**Background**

An operator of mobile service robots in warehouses and laboratories runs its machines itself and pays for their repairs. Its robots must hold handles, bottles, boxes and small tools made for people. It needs a dexterous five-finger robotic hand, left version, that bolts to the wrist of its existing arm.

**Goals**

- Each finger closes on its own; the thumb bends, and swings across the palm, independently.
- Force: 10 N at each fingertip, 15 N at the thumb tip.
- A free finger goes from open to fist within 1.2 s.
- The grip holds when power is cut.
- The four straight fingertips together bear 80 N resting on them.
- The hand knows its finger positions at switch-on and reports gripping force.
- A fingertip returns to its place within 0.5 mm.
- Palm and tips are soft and don't mark goods.

**Constraints**

- Reach from wrist face to middle fingertip: 217 mm, within 2 mm, to suit existing grasp programs. Palm without thumb: at most 95 mm wide. Mass: 540 g.
- Everything sits beyond the wrist face. The arm offers a spigot 38 g6 x 9 mm with a shoulder, a 2 mm dowel at 21 mm radius on the palm side, and four radial M3 threads, 45 degrees to the palm and 4.5 mm from the shoulder.
- Supply: 24 V, 48 W, through a four-pole M8 connector to IEC 61076-2-104, with RS-485 or CAN on one pair.
- Dry indoor use, some dust.
- The operator's workshop can change one finger with hand tools, leaving the other digits assembled.
- 2,000 hands a year at a production cost of about 1,500 euros.
- The maker machines, prints and assembles small mechatronic units, and buys plastic, rubber and metal parts, electronics and finishes from the usual regional suppliers.

---

**What a fingertip asks of a motor**

Four fingers, a bending thumb and a swinging thumb make six drives. To wrap round a handle, each finger needs two joints and the thumb four, twelve in all. An actuator weighs about 34 g by my estimate, so driving every joint would add some 200 g. I drive six and couple the rest.

If a fingertip turns twice as fast as its first segment, 10 N on the middle finger's pad, 34 mm beyond a joint that is itself 35 mm from the knuckle, asks 10 x (35 + 2 x 34) = 1,030 N mm at the knuckle.

Motors in the fingers lose at once: a 10 mm motor with its gearhead is 27.5 mm long, and most first segments have 31 mm between joints. Tendons from the palm would fit, but they stretch and wear, and this buyer pays for repairs. Stiff links it is.

The grip must survive a power cut. A worm at the knuckle could do that. With 0.055 N m from the gear motor and half lost in a self-locking worm, it needs about 37:1; at module 0.5 the wheel is 18.5 mm across, in a finger about 13 mm deep. A lead screw fits better. M2 x 0.4 has a lead angle of 4.2 degrees against a friction angle of 7.9 at a coefficient of 0.12, so it locks.

**One actuator, 12,000 times a year**

The cost aim speaks for one actuator in all six places, with a brushed coreless motor and a 24:1 planetary gearhead, both bought. Motor, gearing and screw give 156 N per ampere: after idle current, 117 N at the continuous 0.8 A and 273 N at 1.8 A. The drive link has a 6.1 mm lever on a straight finger, so 1,030 N mm takes 169 N; springs and friction bring that to about 200 N by estimate. That exceeds the continuous rating. The motor gives this force only while the grip closes, and the screw then holds. But 200 N takes 1.33 A and heats the winding 2.8 times as much as 0.8 A, so the controller must keep it to a third of the time. A larger motor would cost mass I don't have.

The crank, 7.4 mm long, turns 85 degrees and needs 2 x 7.4 x sin 42.5 = 10.0 mm of stroke. At rated force the rod runs 10.4 mm/s, so a fist takes 0.96 s.

With the motor in line, the little finger's actuator would reach 27.5 mm further down, to 37 mm above the wrist face, where the drive that swings the thumb must lie. I put the motor beside the screw and join them by two 32-tooth brass gears. The case is a sawn 6061 extrusion, so only bores, slots, threads and a step remain to cut. Two thrust bearings rated 590 N static take the screw's load. A key stops the brass rod from turning and carries the wiper of a linear potentiometer, which gives position at switch-on. A 500 N load cell in the rear eye reports force.

Case and driver board are 13.8 mm across, and the knuckles stand 18.5 to 19.5 mm apart, which keeps the palm within its width.

**Fingers that curl and can be leaned on**

Pulling the rod closes the finger. Two links run from behind the knuckle to the front of the middle joint. They cross the line of the pivots about halfway, which gives the 2:1 turn I assumed. All finger pivots are 2 mm hardened pins. A tension spring opens each finger and keeps pins and screw on one flank, for repeatability.

The 80 N put 20 N on each straight tip. Through the screw that would be up to 340 N in an actuator, so the first segment stands on a heel of its knuckle seat instead. The heel takes about 20 x 103 / 5.4 = 380 N, and the actuator is bypassed.

First segments are hollow, with 1 mm walls, a window and a scoop. Milled aluminium would be lighter, but each of 8,000 a year would have to be hollowed from both ends. Cost decides for metal injection moulding in 420 steel. The fingers' tip cores, drive links and seats are moulded in 316. Silicone tips are moulded on to the cores.

**The thumb carries one drive and is turned by another**

The thumb's bracket swings on an 8 mm journal in a flanged composite bush. One actuator lies across the palm and turns it; another rides on the bracket and bends the thumb with a lever of about 15.5 mm at mid-travel. Two links pass the bend to the outer joints. By estimate, 15 N at the tip takes 215 N of rod force. Bracket and fork are investment cast in 42CrMo4, because they are slender and branched. Two 3 mm dowels take the thumb's twist into the frame.

**Frame, skin and wires**

The 80 N act about 175 mm above the frame's foot: 14 N m, or some 340 N in each of the two M2.5 screws on the palm side. A keel 5.5 mm wide and about 15 mm deep carries this moment down the frame. Milling deck, keel and web from solid would waste most of a block, so the frame is investment cast in A356 and machined only at its seats and holes. A laser-cut brace across the anchors closes a box round the pull of the rods.

Two die-cast shells cover the palm. A ribbed silicone cover with a folding thumb sleeve gives the soft surface. The finger links stay open, which a dry room allows; whether they bear its dust is still to be tested.

Each actuator has its own driver, so only a four-wire lead leaves it, and no wire enters a finger. The two moving leads are tied to the frame. The controller sits on a thermal pad against the frame, makes two 8 V rails, and trims the drivers to keep the inlet at 2 A.

**Building it, and getting back in**

Actuators, fingers and thumb are built on the bench. Each finger actuator goes aslant through the deck and is screwed down; its bush and finger follow, then the brace, thumb, wrist flange, controller, shells and glove. To change a finger, the workshop peels the cover's lap, takes off the back shell, removes two screws, bends the finger so that its seat lifts clear, and drives out one spring pin from the front.

**Against the brief**

- Independent movements: met, six drives.
- Tip forces: to be tested. The need is 200 and 215 N; the peak is 273 N, or about 235 N if thread friction is 0.15. Full force is brief, never continuous.
- Closing time: met, 0.96 s at rated force. A full-force grip of the whole hand is slower, because of the 2 A limit.
- Grip without power: met by the screw's angle, 4.2 degrees against 7.9 of friction.
- 80 N on straight fingertips: to be tested; I estimate 118 MPa in the frame. A bent finger has no relief: as little as 29 N on one tip, by estimate, reaches its load cell's 500 N. Before release the drive needs a relief that yields below that.
- Position sensing: met, 11 mm of track for 10.6 mm of rod travel. Force sensing: met for the rod; friction up to the tip must still be calibrated out.
- Return within 0.5 mm: to be tested. A straight finger's tip moves about 20 mm per millimetre of rod, so the potentiometer must repeat to 0.025 mm, which its supplier has to confirm. The thumb's swing has no spring but its rubber, and may need one.
- Soft palm and tips: met in silicone at the tips, not yet all over the palm; narrow painted rims of the shell stay bare above and below the palm cover, and so do the polished steel segments between palm and tips. The cover must reach over both rims; marking of goods is to be tested.
- Reach: met, 138 + 35 + 43.5 = 216.5 mm. Palm width: met, about 82 mm over the ribs.
- Mass: missed. Actuators 202 g, frame and shells 131, fingers 99, thumb 76, flange 37 and the rest 70 make about 615 g. Before release, 75 g must come out; steel fingers and metal shells are where I would look first, though a lighter finger must still be costed against the moulded steel one. The model still has the steel fingers and metal shells, and none of the 75 g has been taken out of it yet.
- Wrist: met, bore 38 x 9.2 mm, dowel at 21 mm radius, screws 4.5 mm from the face, and nothing behind it. Connector and bus: met, four-pole M8 with one pair.
- Supply: to be tested. A full-force grip could draw 2 x 8 x 4.3 = 69 W, so the 48 W rests on the controller's trimming.
- Dry indoor use with some dust: to be tested, because dust can reach the finger links.
- Finger change: met with hand tools, but the lap must be bonded again. Reaching the palm shell's screws means peeling the whole glove.
- Cost: not costed; it needs quotes before release, first for the six gear motors and load cells. The common actuator, brushed motors, moulded steel and castings serve it at 2,000 hands a year.

design.py (build123d, millimetres) builds the pieces and their assembly, and ends with product, the parts list, where each made piece names the folder of its shop programs. Part 1 of 3:

FILE: design.py
"""Five-finger linkage hand, left: six linear servo actuators drive twelve joints."""

import cmath
import functools
import math
from collections import namedtuple

from build123d import *


# The palm faces -Y. A digit's pins lie along its X, and it bends from Z toward -Y.
# Points of a linkage are written y + zj.
X, Y, Z = Vector(1, 0, 0), Vector(0, 1, 0), Vector(0, 0, 1)
ON = (Align.CENTER, Align.CENTER, Align.MIN)
Bore = namedtuple("Bore", "kind at along d depth sink", defaults=[0])

# Fits and threads
PIN = 2  # hardened dowel, DIN 6325 m6
TIGHT, FREE = 1.98, 2.03  # reamed holes that hold a pin, or turn on it
LUG, SLOT, CAST_SLOT = 2, 2.3, 2.7  # an eye, and the slot that takes it: cut, or left as cast round a load cell's eye
CAST_GAP = 0.6  # between an actuator and a raw face of the frame
EYE_R, HUB_R = 2.2, 2.3
PLAY = 0.1  # beside a moving face
LEAD_IN, PIN_SINK = 0.3, 2.4
DRAFT = 0.6
SHUT_OFF = math.tan(math.radians(4))  # the lean of faces on which the halves of a mould shut
PITCH = {1.6: 0.35, 2: 0.4, 2.5: 0.45, 3: 0.5, 4: 0.7, 5: 0.8, 10: 0.75}

# Actuator: Z runs from the rear eye along the rod, the motor lies beside it toward +Y
MODULE, TEETH, BACKLASH = 0.3, 32, 0.03
MOTOR_Y = MODULE * TEETH
MOTOR_V, MOTOR_RPM, REDUCTION = 8, 48000, 24
WINDING_OHMS, FEED_OHMS = 1.5, 0.7  # the feed is bridge, fuse and lead
IDLE_A, RATED_A, PEAK_A = 0.05, 0.8, 1.8  # 1.2 mN m without end, and 2.8 for the second in which a grip closes
SENSOR_W, SENSOR_Z, SENSOR_STUD = 7, 2.6, (3, 2.8)
COVER_Z, NUT_Z, FLOOR_Z, PLATE_Z, CASE_Z, CASE_END = 4.9, 6.1, 7.7, 10.1, 11.1, 38
COVER_R, ROOM_R, NUT_ROOM, COVER_RIB = 6.3, 5.3, 8.4, (4.4, 1, 0.6)
COVER_STEP = [(7, COVER_Z), (8.6, 6.6)]  # under the motor the cover is cut back, clear of the thumb's bracket
COVER_BEVELS, BEVEL_FOOT = (-30, -85), 5.3  # headings of two flats by which the thumb's actuator passes the brace
CASE_R, CASE_SIDE, CASE_FLAT = (5, 6), 6.5, (-2, 10.5)
CASE_STEP = (4.5, 5.6, 23)  # x, y and z beyond which the case is cut away, and the motor stands free
TIES = [(-5, MOTOR_Y / 2), (5, MOTOR_Y / 2)]
PLATE_NOTCH = 1.8
MOTOR_D, GEARHEAD_L, GEARHEAD_PILOT, MOTOR_L = 10, 7.5, 5, 20
MOTOR_PINS = [(37.2, MOTOR_Y + side * 2) for side in (-1, 1)]
GEAR_Z, GEAR_W, GEAR_BORE, GEAR_FLAT = 8, 1.8, 2.5, 0.95
THRUST, THRUST_WASHER, END_PLAY = (3, 8, 3.5), 1, 0.03  # two thrust ball bearings F3-8M, 590 N static, one on each side of the screw's collar
COLLAR_D, COLLAR_Z = 6.5, (CASE_Z + THRUST[2], CASE_Z + THRUST[2] + 1)
THRUST_END = COLLAR_Z[1] + THRUST[2]
SHIM = (4, 8, 0.3)  # DIN 988; each actuator gets the one from 0.1 to 0.5 that leaves its screw 0.02 to 0.07 of end play
LEAD_D, SCREW_END, LEAD_RELIEF = 2, 36.1, (THRUST_END, THRUST_END + 0.8, 1.5)
ROD_D, ROD_BORE, ROD_HOME, ROD_L, NUT_L = 5.95, 6, THRUST_END + SHIM[2], 21.4, 6.5
HEAD_D, HEAD_BORE, HEAD_L, HEAD_NOSE = 6.95, 7, 6, 0.5  # the rod's head ends the stroke: on the shim, and on the step of its bore
ROD_FLATS, ROD_FLAT_Z = 5.5, (17.3, 19.9)  # the round land above them stays in the guide bush when a finger is closed
ROD_PIN, ROD_PIN_DROP = (1.5, 5), 2.7  # spring pin, ISO 8752, which holds the eye and clocks it
KEY_W, KEY_L, KEY_DEPTH, KEY_Z = 2, 6, 1.2, 0.8  # parallel key, DIN 6885 A, which keeps the rod from turning
KEY_SLOT, KEY_OVERRUN, TRACK_SLOT = 2.1, 0.3, 3
EYE_D, EYE_L, EYE_COLLAR, EYE_NECK, EYE_SPIGOT = 5.6, 6, 0.2, 2.8, (3, 4.4)
STOP_IN, STOP_OUT, STROKE = ROD_HOME + ROD_L + EYE_L, 57.4, 10  # eye to eye, and what the controller uses of it
KEY_X, WIPER_D, WIPER_Z, TRACK_T = HEAD_D / 2 - KEY_DEPTH, 2.6, 2.2, 0.5
KEY_ENDS, TRACK_FLOOR = (KEY_Z + KEY_W / 2, KEY_Z + KEY_L - KEY_W / 2), KEY_X + KEY_W - 0.15
WIPER_RUN = (ROD_HOME + WIPER_Z, ROD_HOME + WIPER_Z + STOP_OUT - STOP_IN)
KEY_RUN = (ROD_HOME + KEY_ENDS[0] - KEY_OVERRUN, ROD_HOME + KEY_ENDS[1] + STOP_OUT - STOP_IN + KEY_OVERRUN)
HEAD_STOP = ROD_HOME + HEAD_L + STOP_OUT - STOP_IN
DRIVER, DRIVER_T = (12.7, -2.6, 38.7, 14.4), 0.8
DRIVER_BEVEL = (1.5, 6.6)  # this corner is cut off, clear of the shoulder of the thumb's fork
DRIVER_SCREWS = [(20.5, 3.7), (32.5, 3.7)]
DRIVER_PADS, PAD_PITCH = {"sensor": (14.3, 0.2), "bus": (14.3, 6.2)}, 1.2

# Fingers: the origin is the knuckle
Finger = namedtuple("Finger", "name x z fan first bend")
FINGERS = [
    Finger("index", -28.3, 132.5, -2.5, 31, 0),
    Finger("middle", -8.8, 138, 0, 35, 0),
    Finger("ring", 10.7, 135, 4, 31, 1.5),
    Finger("little", 29.2, 127.5, 5, 31, 7),
]
KNUCKLE_RANGE = 85
CRANK = cmath.rect(7.4, math.radians(180 - KNUCKLE_RANGE / 2))
SEAT_PIN = cmath.rect(5.4, math.radians(57))
TIP_PIN = cmath.rect(5.15, math.radians(150))
ROD_Y, DRIVE_L, DECK_DROP, ANCHOR_DROP = -7, 11, 19, 63
DRIVE_HALF, DRIVE_HEAD = 3.2, 4.1
FIN, LINK_T, LINK_EYE, LINK_WAIST = 1.7, 1, 2, 1.1
LONG_WAIST = 0.8  # the middle finger's links lie closer to the back wall, and are slimmer
SEAT_HALF, SEAT_FOOT, SEAT_SCREWS = 3.7, -17.2, (-15, -10.6)
HEEL_HALF, HEEL_Y, HEEL_Z = 3.1, (5.15, 6), (2.5, 6.7)  # a straight finger stands on this heel of its seat, so a push on it passes the actuator by
FIRST_WALL, FIRST_WINDOW, SCOOP = 1, (4, 11), (14.5, 4.9)
KNUCKLE_BOSS = (2.3, 6.2)  # radius, and half the width over both
FIRST_SECTIONS = [(4.7, -7.5, 5.6, 1.7), (6.2, -7.7, 5.9, 2.9), (6.85, -7.95, 6.2, 3.7)]  # half width, front, back, corner
TIP_HUB, TIP_FLANGE, TIP_SLANT, TIP_BLADE = 5.6, 0.8, 22, 1.3
TIP_SPOON = [(0.15, 1, 1), (0.35, 3, 1.35), (0.85, 3.2, 1.2), (1.08, 1.7, 0.8)]  # share of the way from the knee, half width, half depth
TIP_KEY_D, TIP_KEYS = 1.8, (0.36, 0.64, 0.92)  # holes that the rubber flows through
TIP_ROWS = {  # z, middle y, half width, half depth
    "long": [(7, -0.2, 6.8, 6.3), (14, -0.6, 6.4, 5.7), (21, -1.3, 5.9, 5.3), (27.5, -3.2, 5.8, 5.7), (34, -5.2, 5.5, 5.2), (39, -6.6, 4.7, 4.2), (42.2, -7.4, 3.1, 2.7), (43.5, -7.7, 0.9, 0.8)],
    "short": [(7, -0.2, 6.8, 6.3), (12.5, -0.4, 6.4, 5.7), (17, -0.7, 6, 5.3), (21.5, -1.7, 5.8, 5.4), (26, -2.7, 5.3, 4.9), (30, -3.5, 4.4, 3.9), (32.8, -4, 2.9, 2.5), (34, -4.2, 0.9, 0.8)],
}
RIDGES, RIDGE_STEP, RIDGE_W, RIDGE_H = 8, 1.5, 0.7, 0.2  # across each finger's pad
ANCHOR_HALF, ANCHOR_Z, ANCHOR_SCREWS = 3.1, (-7.4, 2.3), (-5.2, 0.1)
ANCHOR_POCKET, ANCHOR_NOSE, ANCHOR_WINDOW = 2.6, -5, (6.4, -2.6, 5)
BUSH_D, BUSH_FLANGE, BUSH_Z = 7.5, 8.4, (39, 43, 43.5)  # the flange seats on a spot face of the deck
BUSH_GRIP, BUSH_BORE = 0.02, 6.02  # H7/s6; pressing closes the bore to 6

# Return springs: they pull each digit open, so that every pin and the lead screw stay on one flank
SPRING_WIRE, SPRING_D, HOOK_D = 0.45, 3.3, 2.5
SPRING_TENSION = 1.5  # newtons wound into the coils: they hold a straight digit against its own weight
FINGER_HOOKS, THUMB_HOOKS = (5.6, 2.9), (4.2, 4.3)  # their reach keeps the coils off the hubs
FINGER_COILS, THUMB_COILS = 25.25, 22.25
HOOK_HOLE, HOOK_LUG_R, HOOK_LUG_T = 1, 1.2, 1.3
TIP_HOOK, SPRING_PIN = cmath.rect(3.8, math.radians(-52)), -1.1 - 24.3j  # from the middle joint
FORK_HOOK, THUMB_SPRINGS_X, HOOK_SLOT = 2.9 + 0j, (-2.9, 2.9), 1.2

# Thumb: the origin is the swing axis at the floor, Y points outward
SWING_AT, SWING, SWING_RANGE = (-23, -18), 37, (25, 100)  # degrees from the palm's plane
SWING_CRANK, SWING_ANCHOR, SWING_Z = (5.8, -5.8), (25, 3), 46.1
BLOCK_Z, BLOCK_R = (29.5, 40), 7.8
BLOCK_RELIEF = (-8, 31.3)  # y in front of which the underside rises to z, so that the circlip stays clear of the boot
ROOT_X, ROOT_Z, ROOT_T = (-17.6, -6.4), (31, 48.3), 4.5  # the block's flange on the frame
BLOCK_SCREWS = [(-9, 33.5), (-15, 39.5), (-9, 39.5), (-15, 45.5)]
BLOCK_DOWELS, BLOCK_DOWEL = [(-14.6, 33.2), (-9.4, 45.5)], (3, 8)  # ISO 8734: they take the thumb's twist
SWING_BUSH, SWING_FLANGE, SWING_SHOULDER = (8, 10, 9.5), (15, 1), 12  # flanged composite bush, 9.5 kN, in an H7 bore
SWING_SHIM = (8, 14, 0.5)  # DIN 988, chosen to leave the bracket 0.05 to 0.15 of end play
CLIP_T, CLIP_BACK, CLIP_GAP, CLIP_LUG, CLIP_HOLE = 0.8, 1.5, 1.8, (2.4, 3.2), 1.2  # circlip DIN 471 8 x 0.8
CLIP_GROOVE, CLIP_SLOT, CLIP_EDGE = 7.6, 0.9, 0.6  # its groove, and the full shaft beyond it
BRACKET_Z, BRACKET_HUB, CHEEK, CHEEK_BOSS = (41.5, 45), 3.2, (7.9, 10), 6.5
THUMB_BASE, THUMB_REAR, THUMB_STAY = 15 + 52j, -3.3 + 55.8j, 21.2 + 50.2j  # pins of the bracket
THUMB_LEAN, THUMB_RANGE = (-28.5, 2, -7), (-18, 17)  # each segment against the one before
THUMB_FIRST, THUMB_EYE, THUMB_FIN = 56j, -2.5 + 44.5j, -3.2 + 56.4j
THUMB_MIDDLE, THUMB_CRANK, THUMB_HEEL = -5.5 + 22.5j, -5 + 0j, 6.2 + 0j
THUMB_SECTION, THUMB_WALL = (9.1, -11.5, 5.5, 5.4), 1.2
THUMB_HUB = 7.4
THUMB_LINK_X, THUMB_LINK_T, THUMB_LINK_BOW = 6.25, 1.5, (3.1, 43, 2)
THUMB_LINK_HOLLOW = (4.3, 3)  # behind and below the upper eye: the fork's hub lies in it when the thumb is open
THUMB_FLANGE = (3, 4.2)
THUMB_BLADE_Y, THUMB_KEY_D, THUMB_KEYS = (2.2, 5), 3.5, (11, 17.5)
THUMB_ROWS = [(4.2, 2.6, 9, 8.2), (10, 2.5, 8.5, 7.6), (16, 2.5, 7.5, 6.6), (20.5, 2.6, 6.2, 5.3), (24, 2.8, 4.1, 3.3), (25.5, 2.8, 1.2, 1)]
FORK_ARM = (CHEEK[1] + 2 * PLAY, 11.9)
CLEVIS = (4.9, THUMB_LINK_X - 0.2)  # the rib that bears the inner end of the long link's pin
PIVOT_HEAD, PIVOT_L, LONG_PIVOT_L = (3.5, 0.7), 4.1, 5.4

# Wrist: takes a spigot of 38 g6 x 9, whose shoulder bears on its face; a dowel clocks it, and four radial M3 sunk screws go into the spigot
WRIST_D, WRIST_H, WRIST_SHOULDER, WRIST_BORE, WRIST_ROOF = 46, 22, 3.5, 38, 2.5
WRIST_STEP, WRIST_DOWEL = (37, 9.2), (2, 4)  # the step keeps the spigot off the socket
WRIST_HOLES_Z, WRIST_PILOT, WRIST_WAY = 4.5, (14, 1.5), 11
FOOT_T, FOOT_WAY, PILOT_DEPTH = 6, 8, 1.8
FOOT_SCREWS = [(x, y) for x in (-10, 10) for y in (-6, 6)]
SOCKET_Y, SOCKET_Z = 21.8, 14.4  # M8 socket, IEC 61076-2-104

# Frame
PLATE_Y, POST_Y, DECK_Y, WALL_Y = (8.8, 12.3), -10, -12.1, (2.5, 6)
DECK_T, WALL_DROP, WEB_T, BOSS_D = 3, 8, 2, 5
ANCHOR_PAD, BLOCK_PAD = (2 * ANCHOR_HALF, 11), (ROOT_X[1] - ROOT_X[0], ROOT_Z[1] - ROOT_Z[0])
ARCH = [(-43, 112.6), (-35, 112), (-27.5, 113), (-18, 116.2), (-8.8, 118.5), (0.5, 118.2), (9.6, 115.5), (18.5, 111.6), (27.4, 108.1), (36, 107), (43, 107.6)]
DECK_PLAN = [(-28, DECK_Y + 8, 8), (28.2, DECK_Y + 8, 8), (28.2, PLATE_Y[1] - 8, 8), (-28, PLATE_Y[1] - 8, 8)]
SPINE = [(-14, WRIST_H), (14, WRIST_H), (14, 26), (26.4, 47.2), (27.2, 53), (31, 62), (31, 125), (-30.5, 125), (-30.5, 58), (-17.8, 31), (-14, 26)]
WINDOWS = [(-17.5, 58.7, 7, 18.6), (6, 55.6, 7.4, 7.4), (15, 63.5, 6.6, 8), (4.3, 33, 8, 7)]  # x, z, wide, high
TIE_BARS, TIE_SLOT = [(-12.8, 57), (7.5, 45)], (2.4, 4)
KEEL_X, KEEL = (-5.5, 0), [(2.6, 25), (17.6, 25), (17.6, 59), (12.3, 73.5), (3.4, 73.5), (3.4, 35), (2.6, 28)]
KEEL_HEAD_X, KEEL_HEAD = 2, [(12.3, 52), (12.3, 80.5), (9.1, 80.5), (1, 72), (1, 58), (3.4, 53.5)]  # fills the room between the two middle anchors
BELT, BELT_T = [*SPINE[:6], (31, 67), (20, 67), (11.4, 81), (-13.6, 81), (-22, 72), (-30.5, 72), *SPINE[-2:]], 3.3  # the web is thicker up to the anchors
POSTS, POST_D, DECK_RIB = [(-1, 56.5), (15, 55.4)], 4.2, 3.7
BRACE_T, BRACE_BAR, BRACE_EYE = 1.5, 3.5, 2.9
STRUTS = [((-17, 67.3), (-19.85, 108.9)), ((-1.1, 68.6), (-0.8, 112)), ((15, 63.2), (17.8, 105.4))]  # foot and head, x and z
SWING_FORK, SWING_FORK_H = [(25.2, 3.1, 2.3), (26.2, 9), (23.6, PLATE_Y[1]), (16, PLATE_Y[1]), (16, 9.9), (22.7, 7.7)], 6.8
SWING_FORK_BEVEL = [(26.5, 42), (28, 42), (28, 45)]  # its lower corner follows the back shell
BACK_SCREWS = [(-20.2, 110.5), (18, 106.5), (-21, 44.5), (13.5, 36)]
CONTROLLER, CONTROLLER_Z, CONTROLLER_T, INSULATOR_T = (60, 28), 88, 1, 0.3
CONTROLLER_SCREWS = [(-18.4, 10.5), (18.4, 10.5)]

# Wiring, from pin 1 on
BUS = {"+8V": ("red", RATED_A), "GND": ("black", RATED_A), "COMMAND": ("yellow", 0.01), "REPLY": ("blue", 0.01)}  # colour, amps
SENSOR_WIRES = {"GND": "black", "SENSE+": "green", "SENSE-": "white", "+3V3": "red"}
INLET = [*[("+24V", 1, "red", 0.9)] * 2, *[("GND", 3, "black", 0.9)] * 2, ("BUS_A", 2, "green", 0.05), ("BUS_B", 4, "blue", 0.05)]  # net, pin of the M8 socket, colour, amps
PLUG = {"amps": 2, "mm2": 0.09}  # Molex Pico-Clasp, on AWG28
PORTS = [25, 17.1, 1.3, -16.5, 9.2, -24.4, -7.6]  # along the controller's lower edge: actuators 1 to 6, then the inlet

# Shells and rubber
PALM_ROWS = [  # z, left, right, then depth and fullness of the palm and of the back
    (WRIST_H, -20.5, 20.5, (20.5, 2), (20.5, 2)),
    (30, -23.5, 22.8, (20.4, 2.1), (20.4, 2.3)),
    (40, -29.5, 28, (20.6, 2.6), (20.2, 3)),
    (52, -34.5, 32.5, (20.4, 3.2), (20, 3.9)),
    (68, -37.3, 35.6, (19.2, 3.9), (19.8, 4.7)),
    (90, -38.2, 37.2, (16.8, 4.6), (19.2, 5.2)),
    (112, -39, 38.8, (15.3, 5), (16.6, 5.5)),
    (128, -38.8, 39.6, (15, 5), (13.8, 5)),
    (143, -37.4, 38.8, (14.6, 4.6), (10.8, 4.4)),
]
SHELL_WALL, RIM_T, SKIN = 1.2, 2.2, 1.2
RIM_RISE = [(-26, -5), (-20, -3.4), (-15.5, -1.8), (-11.5, 0), (-7.5, 3), (-3.5, 9.5), (1, 17)]  # y, height over the deck's arch
SCALLOPS = [(-43, 128), (-37.5, 129.8), (-32, 135.2), (-27, 135.8), (-21.3, 134.2), (-15.5, 138.4), (-9, 140.5), (-3, 139.2), (2.5, 136.5), (8, 137.5), (13, 137.2), (18, 133.6), (24.5, 129.4), (31, 129), (36.5, 126), (43, 119)]
THUMB_OPENING = [(-29.5, 71, 4.9), (-29.4, 32.8, 5), (-15.4, 31.3, 3.5), (-17, 50, 10), (-17.5, 68.6, 5)]  # x, z, radius
THUMB_NOTCH = [(-47, 24.8), (-15.8, 24.8), (-26, 78, 6), (-47, 84.5)]  # lets the shell past the thumb
SKIN_TOP = [(-44, 111), (-28, 109.8), (-18, 111), (-7, 112.8), (3, 112.2), (12.5, 109.6), (21, 106.4), (29, 104), (44, 103)]
SKIN_FOOT = [(50, 27.5), (-8.5, 27.5), (-14, 22.6), (-50, 22.6)]  # it runs on under the thumb's fold
SKIN_EDGE, SKIN_LAP = -0.5, [(-1.5, 24), (1, 27, 2.4), (1, 84, 2.4), (-1.5, 89)]  # y; y and z
RIB_R, RIB_STEP = 1.05, 2.5
RIB_WAVE = [(-44, -0.5), (-28, -1.6), (-14, -0.3), (-2, 0.6), (8, -0.6), (18, -4), (28, -7), (44, -8.4)]
RIBS = [(-38, 109, 1), (-38, 103.8, 1), (-24.5, 98.6, 0.97), (-16.5, 93.2, 0.9), (-12.5, 87.4, 0.82), (-8.7, 81.2, 0.72), (-4.5, 74.4, 0.58), (-0.3, 67.6, 0.44), (4.3, 60.4, 0.28), (9, 52.8, 0.12)]  # first x, z, share of the wave
RING_FULLNESS = 2.15
SLEEVE_RINGS = [  # about the swing axis: sideways, outward, z, heading, tilt, half width, half height
    (0, 13, 55.2, 11, 10, 15.2, 22.2),
    (0, 15.6, 58.2, 8.5, 14, 17, 21.5),
    (0, 19.4, 64.9, 4, 27, 17.1, 18.2),
    (0, 23.3, 72.3, 0, 43.5, 15.8, 14.7),
    (0, 27.1, 80.8, 0, 60, 13.7, 12.6),
    (0, 30, 86.8, 0, 61.5, 12.2, 11.2),
    (0, 33, 91.6, 0, 61.5, 12, 11.1),
    (0, 35.9, 96.6, 0, 61.5, 11.9, 10.9),
]
CUFF = (6.5, 0.6)  # length of the band at the sleeve's mouth, and how far it stands out
BELLOWS_RINGS = [  # valleys and crests in turn; an eighth number is the ring's own fullness
    (3.4, -9.3, 50, 24, -5, 14.2, 25),
    (0.4, -1.3, 49.6, 21, -1, 18.2, 26.8, 2.3),
    (-0.5, 5.7, 49.6, 21, 1.5, 15.9, 26.4, 2.45),
    (-0.2, 8.3, 50.9, 17, 4.5, 17.4, 26.8, 2.25),
    SLEEVE_RINGS[0],
]
# Both creases are pleats, which open as the thumb swings: two leaves run in from the valley to a throat
BOOT_WALL, PLEAT_LEAF, PLEAT_ROOT = 1.4, 1, 1.8
PLEAT_GAPS = [(-0.4, 0.6), (0, 0.6)]  # from and to, across the valley
SEAM_LAP = 4  # the sleeve's spigot, bonded all round in the first fold; both pleats lie beyond it, in unbroken rubber
ARM_CHANNEL, CHANNEL_AT, CHANNEL_LIP = (9, 13), (-3.1, 27), 1.1  # the pads that take the fork's arms between their lips
PIVOT_CAP = (4.2, 3, 0.8)  # radius, length and lip of the cup that snaps over the fork's eye on the palm side
THROATS = [[(-3.5, 16, 18), (-7.5, -15, 15)], [(0, 8, 17.5), (-8, -13, 14)]]  # circles: sideways, downward, radius


# ---------------------------------------------------------------- Linkages


def turned(point, degrees):
    return point * cmath.rect(1, math.radians(degrees))


def angle(point):
    return math.degrees(cmath.phase(point))


def yz(point, *more):
    return (point.real, point.imag, *more)


def at(point, degrees=0, x=0):
    """The place at a linkage point, turned about its pin."""
    return Pos(x, *yz(point)) * Rot(degrees, 0, 0)


def aim(start, end, x=0):
    return at(start, angle(end - start) - 90, x)


def pin_at(point, length):
    return at(point, x=-length / 2) * Rot(0, 90, 0)


def meet(a, a_radius, b, b_radius, near):
    """Where two links from a and b join."""
    span = abs(b - a)
    spread = math.degrees(math.acos((a_radius**2 + span**2 - b_radius**2) / (2 * a_radius * span)))
    return min((a + turned((b - a) * a_radius / span, way * spread) for way in (1, -1)), key=lambda p: abs(p - near))


def spot(place, *point):
    return (place * Pos(*point)).position


def way(place, direction):
    return spot(place, direction) - place.position


def coupling_length(first):
    return round(abs(first * 1j + TIP_PIN - SEAT_PIN), 1)


def knuckle(finger):
    return Pos(finger.x, 0, finger.z) * Rot(0, finger.fan, 0)


Pose = namedtuple("Pose", "seat first tip link drive case reach")


def pose(finger):
    """The places of a finger's links at its bend, and its actuator's length."""
    seat, joint, crank = knuckle(finger), turned(finger.first * 1j, finger.bend), turned(CRANK, finger.bend)
    pin = meet(joint, abs(TIP_PIN), SEAT_PIN, coupling_length(finger.first), joint + turned(TIP_PIN, 2 * finger.bend))
    eye = complex(ROD_Y, crank.imag - math.sqrt(DRIVE_L**2 - (crank.real - ROD_Y) ** 2))
    places = at(0, finger.bend), at(joint, angle((pin - joint) / TIP_PIN)), aim(SEAT_PIN, pin), aim(eye, crank), Pos(0, ROD_Y, -ANCHOR_DROP)
    return Pose(seat, *(seat * place for place in places), ANCHOR_DROP + eye.imag)


POSES = [pose(finger) for finger in FINGERS]

THUMB = Pos(*SWING_AT) * Rot(0, 0, 90 + SWING)
LEANS = [sum(THUMB_LEAN[:count]) for count in (1, 2, 3)]
MIDDLE_JOINT, EYE_JOINT, FIN_JOINT = (THUMB_BASE + turned(point, LEANS[0]) for point in (THUMB_FIRST, THUMB_EYE, THUMB_FIN))
END_JOINT, CRANK_JOINT = (MIDDLE_JOINT + turned(point, LEANS[1]) for point in (THUMB_MIDDLE, THUMB_CRANK))
HEEL_JOINT = END_JOINT + turned(THUMB_HEEL, LEANS[2])
FORK, MIDDLE, END = (THUMB * at(joint, lean) for joint, lean in zip((THUMB_BASE, MIDDLE_JOINT, END_JOINT), LEANS))
SWING_ROD = spot(THUMB, *SWING_CRANK, 0) - Vector(*SWING_ANCHOR)

# Actuators 1 to 4 bend the fingers, 5 bends the thumb; 6 swings it, and has both eyes set a quarter turn round
CASES = [*(p.case for p in POSES), THUMB * aim(THUMB_REAR, EYE_JOINT), Plane((*SWING_ANCHOR, SWING_Z), SWING_ROD.cross(Z), SWING_ROD).location]
REACHES = [*(p.reach for p in POSES), abs(EYE_JOINT - THUMB_REAR), SWING_ROD.length]
RODS = [case * Pos(0, 0, reach - EYE_L - ROD_L) for case, reach in zip(CASES, REACHES)]
CLOCKS = [Rot(0, 0, 0)] * 5 + [Rot(0, 0, 90)]
MOTORS = [case * Pos(0, MOTOR_Y, 0) for case in CASES]
DRIVERS = [case * Plane((-CASE_SIDE, 0, 0), Z, -X).location for case in CASES]
INSULATOR = Plane((0, PLATE_Y[1], CONTROLLER_Z), -X, Y).location
BOARD = INSULATOR * Pos(0, 0, INSULATOR_T)
SOCKET = Plane((0, SOCKET_Y, SOCKET_Z), -X, Y).location


# ---------------------------------------------------------------- Sketches and holes


def front(y):
    """The plane at y with the axes x and z; it faces the palm side."""
    return Plane.XZ.offset(-y)


def outline(plane, corners):
    """A face drawn anticlockwise round corners (u, v) and circles (u, v, r); a negative r is a hollow."""
    circles = [(complex(*c[:2]), c[2] if len(c) > 2 else 0) for c in corners]
    pairs = list(zip(circles, circles[1:] + circles[:1]))
    normals = [(b - a) / abs(b - a) * cmath.rect(1, -math.acos((r - s) / abs(b - a))) for (a, r), (b, s) in pairs]
    edges = []
    for k, ((a, r), (b, s)) in enumerate(pairs):
        before, after = normals[k - 1], normals[k]
        if r:
            sweep = angle(after / before) % math.copysign(360, r)
            edges.append(Edge.make_three_point_arc(*(yz(a + r * n) for n in (before, turned(before, sweep / 2), after))))
        edges.append(Edge.make_line(yz(a + r * after), yz(b + s * after)))
    return plane * Face(Wire(edges))


def above(plane, points, rise=0, top=170):
    """The face above a smooth curve."""
    curve = Edge.make_spline([Vector(u, v + rise) for u, v in points])
    corners = [curve @ 1, (points[-1][0], top), (points[0][0], top), curve @ 0]
    return plane * Face(Wire([curve, *(Edge.make_line(a, b) for a, b in zip(corners, corners[1:]))]))


def full(turn, fullness):
    """A point of the unit oval: fullness 2 is a circle, 6 nearly a square."""
    u, v = math.cos(turn), math.sin(turn)
    radius = (abs(u) ** fullness + abs(v) ** fullness) ** (-1 / fullness)
    return radius * u, radius * v


def oval(plane, half_u, half_v, fullness=2.4):
    points = [Vector(half_u * u, half_v * v) for u, v in (full((k + 1) * math.tau / 16, fullness) for k in range(16))]
    curve = Edge.make_spline(points, periodic=True, parameters=list(range(17)))
    return plane * Face(Wire([curve.trim(k / 3, (k + 1) / 3) for k in range(3)]))


def tube_section(z, half, near, far, corner, wall=0):
    x, radius = half - corner, corner - wall
    return outline(Plane.XY.offset(z), [(-x, near + corner, radius), (x, near + corner, radius), (x, far - corner, radius), (-x, far - corner, radius)])


def reamed(half, *pins, sink=0):
    """Pin holes (point, diameter) right across a link."""
    return [Bore("ream", (half, *yz(point)), -X, d, 2 * half + 1, sink) for point, d in pins]


def drilled(bores):
    """What drills, reamers and taps take away; a tap's drill runs two pitches deeper."""
    cuts = []
    for kind, start, along, d, depth, sink in bores:
        core, deep = ((d - PITCH[d]) / 2, depth + 2 * PITCH[d]) if kind == "tap" else (d / 2, depth)
        mouth = [(sink / 2, 0), (d / 2, (sink - d) / 2)] if sink else [(d / 2, 0)]
        step = [(core, depth), (core, deep)] if kind == "tap" else []
        half = outline(Plane.XZ, [(0, 0), *mouth, (d / 2, depth), *step, (0, deep + 0.6 * core)])
        cuts.append(Plane(start, z_dir=along) * Solid.revolve(half, 360, Axis.Z))
    return cuts


def lead_in(part, height, *diameters):
    """The mouths of the upright bores of these diameters, to be chamfered."""
    rims = part.edges().filter_by(GeomType.CIRCLE).filter_by_position(Axis.Z, height - 0.01, height + 0.01)
    return [rim for rim in rims if any(abs(2 * rim.radius - d) < 0.05 for d in diameters)]


def spun(points):
    """The half section of a round piece, from (diameter, z)."""
    return outline(Plane.XZ, [(d / 2, z) for d, z in points])


# ---------------------------------------------------------------- Actuator

CASE_SECTION = [(0, 0, CASE_R[0]), (*TIES[1], CASE_SIDE - TIES[1][0]), (0, MOTOR_Y, CASE_R[1]), (0.5 - CASE_SIDE, CASE_FLAT[1], 0.5), (0.5 - CASE_SIDE, CASE_FLAT[0], 0.5)]
THRUST_SEAT = (THRUST[1] + 0.02, ROD_HOME + END_PLAY - CASE_Z)
CASE_BORES = [
    *(Bore("tap", (x, y, CASE_Z), Z, 1.6, 4.5) for x, y in TIES),
    *(Bore("tap", (-CASE_SIDE, y, z), X, 1.6, 2.8) for z, y in DRIVER_SCREWS),
]


def make_actuator_case():
    x, y, z = CASE_STEP
    with BuildPart() as case:
        extrude(outline(Plane.XY.offset(CASE_Z), CASE_SECTION), CASE_END - CASE_Z)
        with Locations((0, 0, CASE_Z)):
            Cylinder(ROD_BORE / 2, CASE_END, align=ON, mode=Mode.SUBTRACT)
            Cylinder(HEAD_BORE / 2 - 0.1, HEAD_STOP - CASE_Z, align=ON, mode=Mode.SUBTRACT)
            Cylinder(HEAD_BORE / 2, HEAD_STOP - HEAD_NOSE - CASE_Z, align=ON, mode=Mode.SUBTRACT)
            Cylinder(THRUST_SEAT[0] / 2, THRUST_SEAT[1], align=ON, mode=Mode.SUBTRACT)
        with Locations((0, MOTOR_Y, CASE_Z)):
            Cylinder(MOTOR_D / 2, CASE_END, align=ON, mode=Mode.SUBTRACT)
        extrude(outline(Plane.XY.offset(z), [(-20, y), (x, y), (x, -20), (20, -20), (20, 20), (-20, 20)]), CASE_END, mode=Mode.SUBTRACT)
        chamfer(lead_in(case, CASE_Z, THRUST[1]) + lead_in(case, CASE_END, ROD_BORE), LEAD_IN)
        for run, wide, floor in ((WIPER_RUN, TRACK_SLOT, TRACK_FLOOR), (KEY_RUN, KEY_SLOT, KEY_X)):  # slots for the potentiometer and for the key
            extrude(outline(Plane.YZ.offset(-CASE_SIDE), [(0, end, wide / 2) for end in run]), CASE_SIDE - floor, mode=Mode.SUBTRACT)
        add(drilled(CASE_BORES), mode=Mode.SUBTRACT)
    return case.part


COVER_PLAN = [(0, 0, COVER_R), (*TIES[1], 1.65), (0, MOTOR_Y, COVER_R), (*TIES[0], 1.65)]
COVER_BORES = [Bore("drill", (0, 0, COVER_Z), Z, SENSOR_STUD[0] + 0.1, 2), *(Bore("drill", (x, y, COVER_Z), Z, 1.7, 5.7) for x, y in TIES)]
PLATE_HOLES = [(0, THRUST[0]), (MOTOR_Y, GEARHEAD_PILOT)]  # the screw's plain bearing, and the gearhead's pilot: they set the gears' centres
PLATE_BORES = [Bore("ream", (0, y, CASE_Z), -Z, d, 2) for y, d in PLATE_HOLES]


def gear_cover_casting():
    with BuildPart() as cover:
        extrude(outline(Plane.XY.offset(PLATE_Z), COVER_PLAN), COVER_Z - PLATE_Z, taper=1)
        extrude(outline(Plane.YZ, [*COVER_STEP[::-1], (20, COVER_Z), (20, COVER_STEP[1][1])]), 10, both=True, mode=Mode.SUBTRACT)
        for heading in COVER_BEVELS:
            extrude(Rot(0, 0, heading) * outline(Plane.XZ, [(BEVEL_FOOT, COVER_Z), (COVER_R, COVER_Z), (COVER_R, FLOOR_Z)]), COVER_R, both=True, mode=Mode.SUBTRACT)
        room = outline(Plane.XZ, [(0, FLOOR_Z), (ROOM_R - 0.36, FLOOR_Z + 0.3, 0.3), (ROOM_R, PLATE_Z), (0, PLATE_Z)])
        for y in (0, MOTOR_Y):
            revolve(Pos(0, y) * room, Axis((0, y, 0), Z), mode=Mode.SUBTRACT)
        revolve(spun([(0, NUT_Z), (NUT_ROOM, NUT_Z), (NUT_ROOM + 0.2, FLOOR_Z), (0, FLOOR_Z)]), mode=Mode.SUBTRACT)
        with Locations(*[(0, side * (SENSOR_W + COVER_RIB[1] + PLAY) / 2, COVER_Z) for side in (-1, 1)]):  # two ribs clock the load cell by its square body
            Box(*COVER_RIB, align=(Align.CENTER, Align.CENTER, Align.MAX))
    return cover.part


def make_gear_cover():
    with BuildPart() as cover:
        add(gear_cover_casting())
        add(drilled(COVER_BORES), mode=Mode.SUBTRACT)
    return cover.part


def make_bearing_plate():
    with BuildPart() as plate:
        with BuildSketch(Plane.XY.offset(PLATE_Z)):
            with Locations((0, MOTOR_Y / 2)):
                SlotCenterToCenter(MOTOR_Y, 2 * COVER_R, rotation=90)
            with Locations(*[(x + math.copysign(1, x), y) for x, y in TIES]):
                SlotCenterToCenter(2, PLATE_NOTCH, mode=Mode.SUBTRACT)
        extrude(amount=CASE_Z - PLATE_Z)
        add(drilled(PLATE_BORES), mode=Mode.SUBTRACT)
    return plate.part


def gear_face():
    """Involute teeth, 20 degrees; each flank is an arc through three of its points."""
    pitch = MODULE * TEETH / 2
    base = pitch * math.cos(math.radians(20))
    involute = lambda r: math.degrees(math.tan(t := math.acos(min(base / r, 1))) - t)
    half = lambda r: 90 / TEETH - math.degrees(BACKLASH / 2 / pitch) + involute(pitch) - involute(r)
    radii, step, edges = (pitch - 1.25 * MODULE, pitch, pitch + MODULE), 360 / TEETH, []
    for k in range(TEETH):
        rise = [yz(turned(r, k * step - half(r))) for r in radii]
        fall = [yz(turned(r, k * step + half(r))) for r in radii[::-1]]
        onward = yz(turned(radii[0], (k + 1) * step - half(radii[0])))
        edges += [Edge.make_three_point_arc(*rise), Edge.make_line(rise[2], fall[0]), Edge.make_three_point_arc(*fall), Edge.make_line(fall[2], onward)]
    return Plane.XY.offset(GEAR_Z) * Face(Wire(edges))


def make_spur_gear():
    with BuildPart() as gear:
        extrude(gear_face(), GEAR_W)
        with BuildSketch():
            Circle(GEAR_BORE / 2)
            split(bisect_by=Plane.YZ.offset(GEAR_FLAT), keep=Keep.BOTTOM)
        extrude(amount=CASE_Z, mode=Mode.SUBTRACT)
    return gear.part


SEAT_D, JOURNAL_D, SEAT_END = GEAR_BORE - 0.04, THRUST[0] - 0.03, GEAR_Z + GEAR_W
LEAD_SCREW = [
    (SEAT_D - 0.4, GEAR_Z), (SEAT_D, GEAR_Z + 0.2), (SEAT_D, SEAT_END), (JOURNAL_D, SEAT_END), (JOURNAL_D, COLLAR_Z[0]), (COLLAR_D, COLLAR_Z[0]),
    (COLLAR_D, COLLAR_Z[1]), (JOURNAL_D, COLLAR_Z[1]), (JOURNAL_D, THRUST_END - 0.5), (LEAD_D, THRUST_END), (LEAD_D, SCREW_END - LEAD_IN), (LEAD_D - 2 * LEAD_IN, SCREW_END),
]


def relief(start, end, d):
    return spun([(d, start), (d + 6, start), (d + 6, end), (d, end)])


def make_lead_screw():
    with BuildPart() as screw:
        revolve(spun([(0, GEAR_Z), *LEAD_SCREW, (0, SCREW_END)]))
        revolve(relief(*LEAD_RELIEF), mode=Mode.SUBTRACT)
        with Locations((GEAR_FLAT - 0.02, 0, 0)):  # the flat drives the gear
            Box(2, 4, SEAT_END, align=(Align.MIN, Align.CENTER, Align.MIN), mode=Mode.SUBTRACT)
    return screw.part


PUSH_ROD = [
    (HEAD_D - 2 * LEAD_IN, 0), (HEAD_D, LEAD_IN), (HEAD_D, HEAD_L - HEAD_NOSE - LEAD_IN), (HEAD_BORE - 0.3, HEAD_L - HEAD_NOSE - PLAY), (HEAD_BORE - 0.3, HEAD_L),
    (ROD_D, HEAD_L), (ROD_D, ROD_L - LEAD_IN), (ROD_D - 2 * LEAD_IN, ROD_L),
]
ROD_BORES = [Bore("drill", (0, 0, ROD_L), -Z, 2.8, ROD_L - NUT_L), Bore("ream", (0, 0, ROD_L), -Z, EYE_SPIGOT[0], EYE_SPIGOT[1] + 0.6, EYE_SPIGOT[0] + 0.4), Bore("tap", (0, 0, 0), Z, LEAD_D, NUT_L + 1)]
ROD_PIN_BORES = [Bore("drill", Z * (ROD_L - ROD_PIN_DROP) - across * ROD_BORE / 2, across, ROD_PIN[0], ROD_BORE + 0.5) for across in (Y, X)]  # the second sets the eye a quarter turn round


def key_face():
    return outline(Plane.YZ.offset(-KEY_X), [(0, z, KEY_W / 2) for z in KEY_ENDS])


def make_rod_key():
    with BuildPart() as key:
        extrude(key_face(), -KEY_W)
    return key.part


def make_push_rod():
    with BuildPart() as rod:
        revolve(spun([(0, 0), *PUSH_ROD, (0, ROD_L)]))
        add(drilled([*ROD_BORES, *ROD_PIN_BORES]), mode=Mode.SUBTRACT)
        extrude(key_face(), -KEY_W, mode=Mode.SUBTRACT)
        with Locations(*[(0, side * (ROD_FLATS / 2 + 1), ROD_FLAT_Z[0]) for side in (1, -1)]):  # flats at the ends of the pin
            Box(ROD_D, 2, ROD_FLAT_Z[1] - ROD_FLAT_Z[0], align=ON, mode=Mode.SUBTRACT)
    return rod.part


EYE_BORES = [*reamed(LUG / 2, (EYE_L * 1j, FREE)), Bore("drill", (0, -EYE_SPIGOT[0] / 2, -ROD_PIN_DROP), Y, ROD_PIN[0], EYE_SPIGOT[0] + 0.5)]


def rod_eye_moulding():
    spigot, length = EYE_SPIGOT[0] - 0.05, EYE_SPIGOT[1]
    with BuildPart() as eye:
        revolve(spun([(0, -length), (spigot - 2 * LEAD_IN, -length), (spigot, LEAD_IN - length), (spigot, 0), (EYE_D, 0), (EYE_D, EYE_COLLAR), (LUG - 0.2, EYE_NECK), (0, EYE_NECK)]))
        extrude(outline(Plane.YZ, [(-2, 0.5), (2, 0.5), (0, EYE_L, EYE_R)]), LUG / 2, both=True)
    return eye.part


def make_rod_eye():
    with BuildPart() as eye:
        add(rod_eye_moulding())
        add(drilled(EYE_BORES), mode=Mode.SUBTRACT)
    return eye.part


def driver_rim():
    (x0, y0, x1, y1), (along, across) = DRIVER, DRIVER_BEVEL
    return [(x0, y0), (x1 - along, y0), (x1, y0 + across), (x1, y1), (x0, y1)]


def make_driver_board():
    with BuildPart() as board:
        extrude(outline(Plane.XY, driver_rim()), DRIVER_T)
        with Locations(*DRIVER_SCREWS):
            Hole(0.9)
        with Locations(*MOTOR_PINS):
            Hole(0.4)
    return board.part


def make_motor():
    start = CASE_Z + GEARHEAD_L
    with BuildPart() as motor:
        revolve(spun([(1.1, start), (MOTOR_D - 0.05, start), (MOTOR_D - 0.05, start + MOTOR_L), (0, start + MOTOR_L), (0, start + MOTOR_L - 1), (1.1, start + MOTOR_L - 1),
                      (1.1, start + MOTOR_L - 3), (8.8, start + MOTOR_L - 3), (8.8, start + 1.5), (1.1, start + 1.5)]))
        with BuildSketch(Plane.YZ.offset(-3)):  # terminals
            with Locations(*[(y - MOTOR_Y, z) for z, y in MOTOR_PINS]):
                Circle(0.35)
        extrude(amount=-4.9)
    return motor.part


def make_motor_rotor():
    start = CASE_Z + GEARHEAD_L
    with BuildPart() as rotor:
        with Locations((0, 0, start - 2.2)):
            Cylinder(0.5, MOTOR_L + 1.1, align=ON)
            Cylinder(1.4, 2.1, align=ON)  # sun wheel
        with Locations((0, 0, start + 1.6)):
            Cylinder(4.2, MOTOR_L - 4.7, align=ON)  # winding
    return rotor.part


def make_gearhead():
    pilot = GEARHEAD_PILOT - 0.03
    with BuildPart() as ring:
        revolve(spun([(3.05, PLATE_Z), (pilot, PLATE_Z), (pilot, CASE_Z), (MOTOR_D - 0.05, CASE_Z), (MOTOR_D - 0.05, CASE_Z + GEARHEAD_L), (8.2, CASE_Z + GEARHEAD_L),
                      (8.2, CASE_Z + 2), (3.05, CASE_Z + 2)]))
    return ring.part


def make_planet_carrier():
    with BuildPart() as carrier:
        revolve(spun([(0, GEAR_Z), (SEAT_D, GEAR_Z), (SEAT_D, SEAT_END), (3, SEAT_END), (3, CASE_Z + 2.1), (7.8, CASE_Z + 2.1), (7.8, CASE_Z + 5.1), (0, CASE_Z + 5.1)]))
        with Locations((GEAR_FLAT - 0.02, 0, 0)):
            Box(2, 4, SEAT_END, align=(Align.MIN, Align.CENTER, Align.MIN), mode=Mode.SUBTRACT)
    return carrier.part


def make_force_sensor():
    with BuildPart() as sensor:
        with BuildSketch(Plane.XY.offset(SENSOR_Z)):
            RectangleRounded(SENSOR_W, SENSOR_W, 1.2)
        extrude(amount=COVER_Z - SENSOR_Z)
        with Locations((0, 0, COVER_Z)):
            Cylinder(SENSOR_STUD[0] / 2, SENSOR_STUD[1], align=ON)
        extrude(outline(Plane.YZ, [(0, 0, EYE_R), (2, SENSOR_Z), (-2, SENSOR_Z)]), LUG / 2, both=True)
        add(drilled(reamed(LUG / 2, (0, FREE))), mode=Mode.SUBTRACT)
    return sensor.part


def make_position_track():
    with BuildPart() as track:
        with BuildSketch():
            with Locations((sum(WIPER_RUN) / 2, 0)):
                SlotCenterToCenter(STOP_OUT - STOP_IN, WIPER_D)
        extrude(amount=-TRACK_T)
    return track.part


def make_position_wiper():
    with BuildPart() as wiper:
        with BuildSketch(Plane.YZ.offset(-KEY_X - KEY_W)):
            with Locations((0, WIPER_Z)):
                Circle(WIPER_D / 2)
        extrude(amount=KEY_X + KEY_W + TRACK_T + 0.02 - CASE_SIDE)  # its sprung fingers, as they lie on the track
    return wiper.part


# ---------------------------------------------------------------- Fingers

ANCHOR_FRONT, ANCHOR_BACK = POST_Y - ROD_Y, PLATE_Y[0] - ROD_Y
ANCHOR_SECTION = [(-ANCHOR_HALF, ANCHOR_FRONT), (ANCHOR_HALF, ANCHOR_FRONT), (ANCHOR_HALF, ANCHOR_BACK), (-ANCHOR_HALF, ANCHOR_BACK)]
ANCHOR_BORES = [
    *reamed(ANCHOR_HALF, (0, TIGHT), sink=PIN_SINK), Bore("drill", (ANCHOR_HALF, *ANCHOR_WINDOW[:2]), -X, ANCHOR_WINDOW[2], 2 * ANCHOR_HALF + 0.5),
    Bore("tap", (0, ANCHOR_FRONT, ANCHOR_NOSE), Y, 2, 5.2), *(Bore("tap", (0, ANCHOR_BACK, z), -Y, 2, 5.4) for z in ANCHOR_SCREWS),
]


def make_actuator_anchor():
    with BuildPart() as anchor:
        extrude(outline(Plane.XY.offset(ANCHOR_Z[0]), ANCHOR_SECTION), ANCHOR_Z[1] - ANCHOR_Z[0])
        extrude(outline(Plane.XY.offset(-ANCHOR_POCKET), [(0, y, SLOT / 2) for y in (ANCHOR_FRONT - 1, EYE_R)]), 2 * ANCHOR_POCKET, mode=Mode.SUBTRACT)
        add(drilled(ANCHOR_BORES), mode=Mode.SUBTRACT)
    return anchor.part


GUIDE_BUSH = [(BUSH_D - 0.3, BUSH_Z[0]), (BUSH_D + BUSH_GRIP, BUSH_Z[0] + 0.5), (BUSH_D + BUSH_GRIP, BUSH_Z[1]), (BUSH_FLANGE, BUSH_Z[1]), (BUSH_FLANGE, BUSH_Z[2])]


def make_guide_bush():
    with BuildPart() as bush:
        revolve(spun([(BUSH_BORE, BUSH_Z[0] + LEAD_IN), (BUSH_BORE + 2 * LEAD_IN, BUSH_Z[0]), *GUIDE_BUSH, (BUSH_BORE, BUSH_Z[2])]))
    return bush.part


SEAT_BORES = [*reamed(SEAT_HALF, (0, FREE)), *reamed(FIN, (SEAT_PIN, FREE)), *(Bore("tap", (0, WALL_Y[0], z), -Y, 2, 5.8) for z in SEAT_SCREWS)]


def knuckle_seat_moulding():
    hook = [(WALL_Y[0], -WALL_DROP), (WALL_Y[1] - 0.5, -WALL_DROP), (WALL_Y[1] - 0.5, 1.6 - WALL_DROP), (WALL_Y[0], 3 - WALL_DROP)]
    (near, far), (low, top) = HEEL_Y, HEEL_Z
    with BuildPart() as seat:
        extrude(outline(Plane.YZ, [(-1, SEAT_FOOT), (WALL_Y[0], SEAT_FOOT), *hook, (0, 0, HUB_R), (-1, -WALL_DROP)]), SEAT_HALF, both=True, taper=DRAFT)
        extrude(outline(Plane.YZ, [(1, -6), (4, -6), (far, low), (far, top), (SEAT_PIN.real + 1, top), yz(SEAT_PIN, LINK_EYE), (-1.2, 1)]), FIN, both=True)
        extrude(outline(front(far), [(-FIN, low), (FIN, low), (HEEL_HALF, top - 1.5), (HEEL_HALF, top), (-HEEL_HALF, top), (-HEEL_HALF, top - 1.5)]), far - near)
    return seat.part


def make_knuckle_seat():
    with BuildPart() as seat:
        add(knuckle_seat_moulding())
        add(drilled(SEAT_BORES), mode=Mode.SUBTRACT)
    return seat.part


def first_body(length, wall=0):
    heights = (-4, length / 2, length + 4)
    with BuildPart() as body:
        loft([tube_section(z, *section, wall) for z, section in zip(heights, FIRST_SECTIONS)])
    return body.part

def first_top(length):
    """What is open above a first segment: the scoop that the tip folds into."""
    deep, radius = SCOOP
    with BuildPart() as top:
        extrude(outline(Plane.YZ, [(-30, length - deep + 1), (-8.2, length - deep + 1.5), (0, length, -3.2), (7, length + 1.6), (30, length + 1.6), (30, length + 30), (-30, length + 30)]), 30, both=True)
        extrude(outline(front(-3), [(0, length - deep + radius, radius), (radius + 0.4, length), (-radius - 0.4, length)]), 27)
    return top.part


def first_foot():
    """What is open below a first segment, with the window for the drive link."""
    half, high = FIRST_WINDOW
    sill = half + (high - 1) * SHUT_OFF
    with BuildPart() as foot:
        extrude(outline(Plane.YZ, [(-9, -5), (9, -5), (9, HEEL_Z[1]), (4.8, HEEL_Z[1] - 1.3, 1.3), (0, 0, -2.9), (-7.4, 3.2), (-9, 7)]), 10, both=True)
        extrude(outline(Plane((0, -5, 0), X, (0, -1, -SHUT_OFF)), [(-sill, 0), (sill, 0), (half - 1, high - 1, 1), (1 - half, high - 1, 1)]), 4, dir=-Y)
    return foot.part


def first_outside(length):
    radius, half = KNUCKLE_BOSS
    with BuildPart() as body:
        Cylinder(radius, 2 * half, rotation=(0, 90, 0))
        fillet(body.edges().filter_by(GeomType.CIRCLE), 0.5)
        add(first_body(length))
    return body.part


def first_segment_moulding(length):
    with BuildPart() as segment:
        add(first_outside(length))
        for hollow in (first_body(length, FIRST_WALL), first_top(length), first_foot()):
            add(hollow, mode=Mode.SUBTRACT)
    return segment.part


def first_bores(length):
    pins = (CRANK, length * 1j, length * 1j + SPRING_PIN)
    return [*reamed(KNUCKLE_BOSS[1], (0, TIGHT), sink=PIN_SINK), *reamed(FIRST_SECTIONS[-1][0], *((pin, TIGHT) for pin in pins))]


def make_first_segment(length=FINGERS[0].first):
    with BuildPart() as segment:
        add(first_segment_moulding(length))
        add(drilled(first_bores(length)), mode=Mode.SUBTRACT)
    return segment.part


def make_long_first_segment():
    return make_first_segment(FINGERS[1].first)


DRIVE_BORES = [*reamed(DRIVE_HALF, (0, TIGHT), sink=PIN_SINK), *reamed(DRIVE_HEAD, (DRIVE_L * 1j, FREE))]


def drive_link_moulding():
    with BuildPart() as link:
        extrude(outline(Plane.YZ, [(0, 0, EYE_R - 0.1), (0, DRIVE_L, EYE_R - 0.1)]), DRIVE_HALF, both=True)
        with Locations((0, 0, DRIVE_L)):
            Cylinder(EYE_R, 2 * DRIVE_HEAD, rotation=(0, 90, 0))
        Box(SLOT, 6, 2 * EYE_R + 1.2, mode=Mode.SUBTRACT)
    return link.part


def make_drive_link():
    with BuildPart() as link:
        add(drive_link_moulding())
        add(drilled(DRIVE_BORES), mode=Mode.SUBTRACT)
    return link.part


def link_outline(length, eye, waist):
    """Two eyes on a slim shank."""
    blend, run = waist + 3, math.sqrt((eye + 3) ** 2 - (waist + 3) ** 2) + 0.1
    return [(0, 0, eye), (blend, run, -3), (blend, length - run, -3), (0, length, eye), (-blend, length - run, -3), (-blend, run, -3)]


def link_bores(length, thickness, hole):
    return reamed(thickness / 2, (0, hole), (length * 1j, hole))


def flat_link(corners, length, thickness, hole):
    with BuildPart() as link:
        extrude(outline(Plane.YZ, corners), thickness / 2, both=True)
        add(drilled(link_bores(length, thickness, hole)), mode=Mode.SUBTRACT)
    return link.part


def make_coupling_link(first=FINGERS[0].first, waist=LINK_WAIST):
    length = coupling_length(first)
    return flat_link(link_outline(length, LINK_EYE, waist), length, LINK_T, TIGHT)


def make_long_coupling_link():
    return make_coupling_link(FINGERS[1].first, LONG_WAIST)


TIP_BORES = [*reamed(TIP_HUB, (0, FREE)), *reamed(FIN, (TIP_PIN, FREE)), Bore("drill", (HOOK_LUG_T / 2, *yz(TIP_HOOK)), -X, HOOK_HOLE, HOOK_LUG_T + 0.5)]


def tip_base(rows, slant):
    return Plane(Pos(0, rows[0][1], rows[0][0]) * Rot(-slant, 0, 0))


def tip_blade(size):
    """The bent blade that carries the rubber: a round-edged spoon under the pad, on a stem with holes that key it."""
    base, knee, end = tip_base(TIP_ROWS[size], TIP_SLANT).location, TIP_ROWS[size][2], TIP_ROWS[size][5]
    root = [tuple(spot(base, 0, y, -TIP_FLANGE / 2))[1:] for y in (-2.6, 2.4)]
    foot, knee, end = complex(base.position.Y, base.position.Z), complex(knee[1] + 0.6, knee[0]), complex(end[1] + 1.2, end[0] - 2)
    with BuildPart() as blade:
        extrude(outline(Plane.YZ, [*root, yz(knee, 1.8), yz((knee + end) / 2, 0.8), yz(knee - 1.8 - 0.5j)]), TIP_BLADE, both=True)
        loft([oval(Plane(aim(knee, end)).offset(share * abs(end - knee)), *halves) for share, *halves in TIP_SPOON])
        with Locations(*[at(foot + share * (knee - foot)) for share in TIP_KEYS]):
            Cylinder(TIP_KEY_D / 2, 4 * TIP_BLADE, rotation=(0, 90, 0), mode=Mode.SUBTRACT)
    return blade.part


def tip_core_moulding(size):
    base, (half_width, half_depth) = tip_base(TIP_ROWS[size], TIP_SLANT), TIP_ROWS[size][0][2:]
    flange = lambda y: tuple(spot(base.location, 0, y, -TIP_FLANGE / 2))[1:]
    with BuildPart() as core:
        extrude(oval(base, half_width - 0.2, half_depth - 0.2), -TIP_FLANGE)
        extrude(outline(Plane.YZ, [(0, 0, EYE_R - 0.1), flange(1.2), flange(-1)]), TIP_HUB, both=True, taper=DRAFT)
        extrude(outline(Plane.YZ, [(0, -1.5), flange(0.5), flange(-3.5), yz(TIP_PIN, LINK_EYE)]), FIN, both=True)
        extrude(outline(Plane.YZ, [(0, 0, HOOK_LUG_R + 0.3), yz(TIP_HOOK, HOOK_LUG_R)]), HOOK_LUG_T / 2, both=True)
        add(tip_blade(size))
    return core.part


def make_tip_core(size="long"):
    with BuildPart() as core:
        add(tip_core_moulding(size))
        add(drilled(TIP_BORES), mode=Mode.SUBTRACT)
    return core.part


def tip_body(rows, slant=0, ridges=0):
    planes = [tip_base(rows, slant), *(Plane((0, y, z)) for z, y, *_ in rows[1:])]
    with BuildPart() as body:
        smooth = loft([oval(plane, *row[2:]) for plane, row in zip(planes, rows)]).solid()
        for z in (rows[4][0] - k * RIDGE_STEP for k in range(ridges)):
            near, far = sorted(point.Y for point, _ in smooth.find_intersection_points(Axis((0, 0, z), Y)))
            half = 0.46 * (far - near)
            extrude(oval(Plane((0, near + half - RIDGE_H, z)), 0.95 * rows[4][2], half), RIDGE_W / 2, both=True)
    return body.part


def make_tip_cover(size="long"):
    with BuildPart() as cover:
        add(tip_body(TIP_ROWS[size], TIP_SLANT, RIDGES))
        add(tip_blade(size), mode=Mode.SUBTRACT)
    return cover.part


def make_short_tip_core():
    return make_tip_core("short")


def make_short_tip_cover():
    return make_tip_cover("short")


# ---------------------------------------------------------------- Thumb

ROOT_Y = PLATE_Y[0] - ROOT_T
BLOCK_SECTION = [(*SWING_AT, BLOCK_R), (-13.8, -9.5, -3), (-10.4, ROOT_Y - 3, -3), (ROOT_X[1], ROOT_Y), (ROOT_X[1], PLATE_Y[0]), (ROOT_X[0], PLATE_Y[0]), (-26.2, -6.4, -3.5)]
BLOCK_STEPS = [(ROOT_Y, 42.3), (-2.5, BLOCK_Z[1])]  # y in front of which the top comes down to z
BLOCK_BORES = [
    *(Bore("tap", (x, PLATE_Y[0], z), -Y, 2.5, 5.5) for x, z in BLOCK_SCREWS),
    *(Bore("ream", (x, PLATE_Y[0], z), -Y, BLOCK_DOWEL[0] - 0.02, 6) for x, z in BLOCK_DOWELS),
]
BUSH_LEAD_IN = 0.8  # clears the bend under a bush's flange


def make_bearing_block():
    with BuildPart() as block:
        extrude(outline(Plane.XY.offset(BLOCK_Z[0]), BLOCK_SECTION), ROOT_Z[1] - BLOCK_Z[0])
        for y, z in BLOCK_STEPS:
            with Locations((0, y, z)):
                Box(100, 50, 20, align=(Align.CENTER, Align.MAX, Align.MIN), mode=Mode.SUBTRACT)
        with Locations((0, *BLOCK_RELIEF)):
            Box(100, 50, 20, align=(Align.CENTER, Align.MAX, Align.MAX), mode=Mode.SUBTRACT)
        with Locations((*SWING_AT, BLOCK_Z[1])):
            Hole(SWING_BUSH[1] / 2)
        chamfer(lead_in(block, BLOCK_Z[1], SWING_BUSH[1]), BUSH_LEAD_IN)
        add(drilled(BLOCK_BORES), mode=Mode.SUBTRACT)
    return block.part


CLIP_Z = BLOCK_RELIEF[1] - PLAY - SWING_SHIM[2] - CLIP_T
JOURNAL_Z, SHOULDER_Z, SWING_JOURNAL_D = CLIP_Z - CLIP_EDGE - LEAD_IN, BLOCK_Z[1] + SWING_FLANGE[1], SWING_BUSH[0] - 0.02
SWING_JOURNAL = [(SWING_JOURNAL_D - 2 * LEAD_IN, JOURNAL_Z), (SWING_JOURNAL_D, JOURNAL_Z + LEAD_IN), (SWING_JOURNAL_D, SHOULDER_Z), (SWING_SHOULDER, SHOULDER_Z)]
JOURNAL_GROOVE = (CLIP_Z, CLIP_Z + CLIP_SLOT, CLIP_GROOVE)
BRACKET_BORES = [
    *reamed(CHEEK[1], (THUMB_BASE, TIGHT)),
    Bore("ream", (CHEEK[1], *yz(THUMB_STAY)), -X, TIGHT, 3.5),
    *reamed(BRACKET_HUB, (THUMB_REAR, TIGHT)),
    Bore("ream", (*SWING_CRANK, BRACKET_Z[1]), -Z, TIGHT, 4.5, PIN_SINK),
]


def thumb_bracket_casting():
    low, high = BRACKET_Z
    near, far = THUMB_BASE.real - 3.5, THUMB_BASE.real + 1.5
    cheek = [(near, low), (far, low), yz(THUMB_BASE, 2.8)]
    plan = [(0, 0, BRACKET_HUB), (0.9, -6.1, -2), (*SWING_CRANK, HUB_R), (6.6, 1.5, -3), (CHEEK[1], near), (CHEEK[1], far), (-CHEEK[1], far), (-CHEEK[1], near), (-8, 4, -3.5)]
    with BuildPart() as bracket:
        extrude(outline(Plane.XY.offset(low), plan), high - low)
        revolve(spun([(0, JOURNAL_Z), *SWING_JOURNAL, (SWING_SHOULDER, low + 1), (2 * BRACKET_HUB - 1, low + 1.8), (0, low + 1.8)]))
        extrude(outline(Plane.YZ, [(-2.6, high - 1), (3.6, high - 1), (2.2, 50), yz(THUMB_REAR, SENSOR_Z - 0.5), (-2.6, 49.6)]), BRACKET_HUB - 0.1, both=True)
        with Locations((0, *yz(THUMB_REAR))):
            Box(CAST_SLOT, 14, 2 * EYE_R + 1.4, mode=Mode.SUBTRACT)
        extrude(outline(Plane.YZ.offset(-CHEEK[1]), cheek), CHEEK[1] - CHEEK[0])
        extrude(outline(Plane.YZ.offset(CHEEK[0]), [(near, low), (far, low), yz(THUMB_STAY, HUB_R), yz(THUMB_BASE, 2.8)]), CHEEK[1] - CHEEK[0])
        extrude(outline(Plane.YZ.offset(CHEEK_BOSS), cheek), CHEEK[0] - CHEEK_BOSS)  # the long link loads this side most
        corner = [(-CHEEK[1] - 1, low - 1), (high - low - CHEEK[1], low - 1), (high - low - CHEEK[1], high), (-CHEEK[1] - 1, high)]
        with BuildSketch(Plane.XZ):  # the corner that swings toward the boot is round
            add(outline(Plane.XY, corner))
            with Locations(corner[2]):
                Circle(high - low, mode=Mode.SUBTRACT)
        extrude(amount=-2 * far, mode=Mode.SUBTRACT)
    return bracket.part


def make_thumb_bracket():
    with BuildPart() as bracket:
        add(thumb_bracket_casting())
        revolve(relief(*JOURNAL_GROOVE), mode=Mode.SUBTRACT)
        add(drilled(BRACKET_BORES), mode=Mode.SUBTRACT)
    return bracket.part
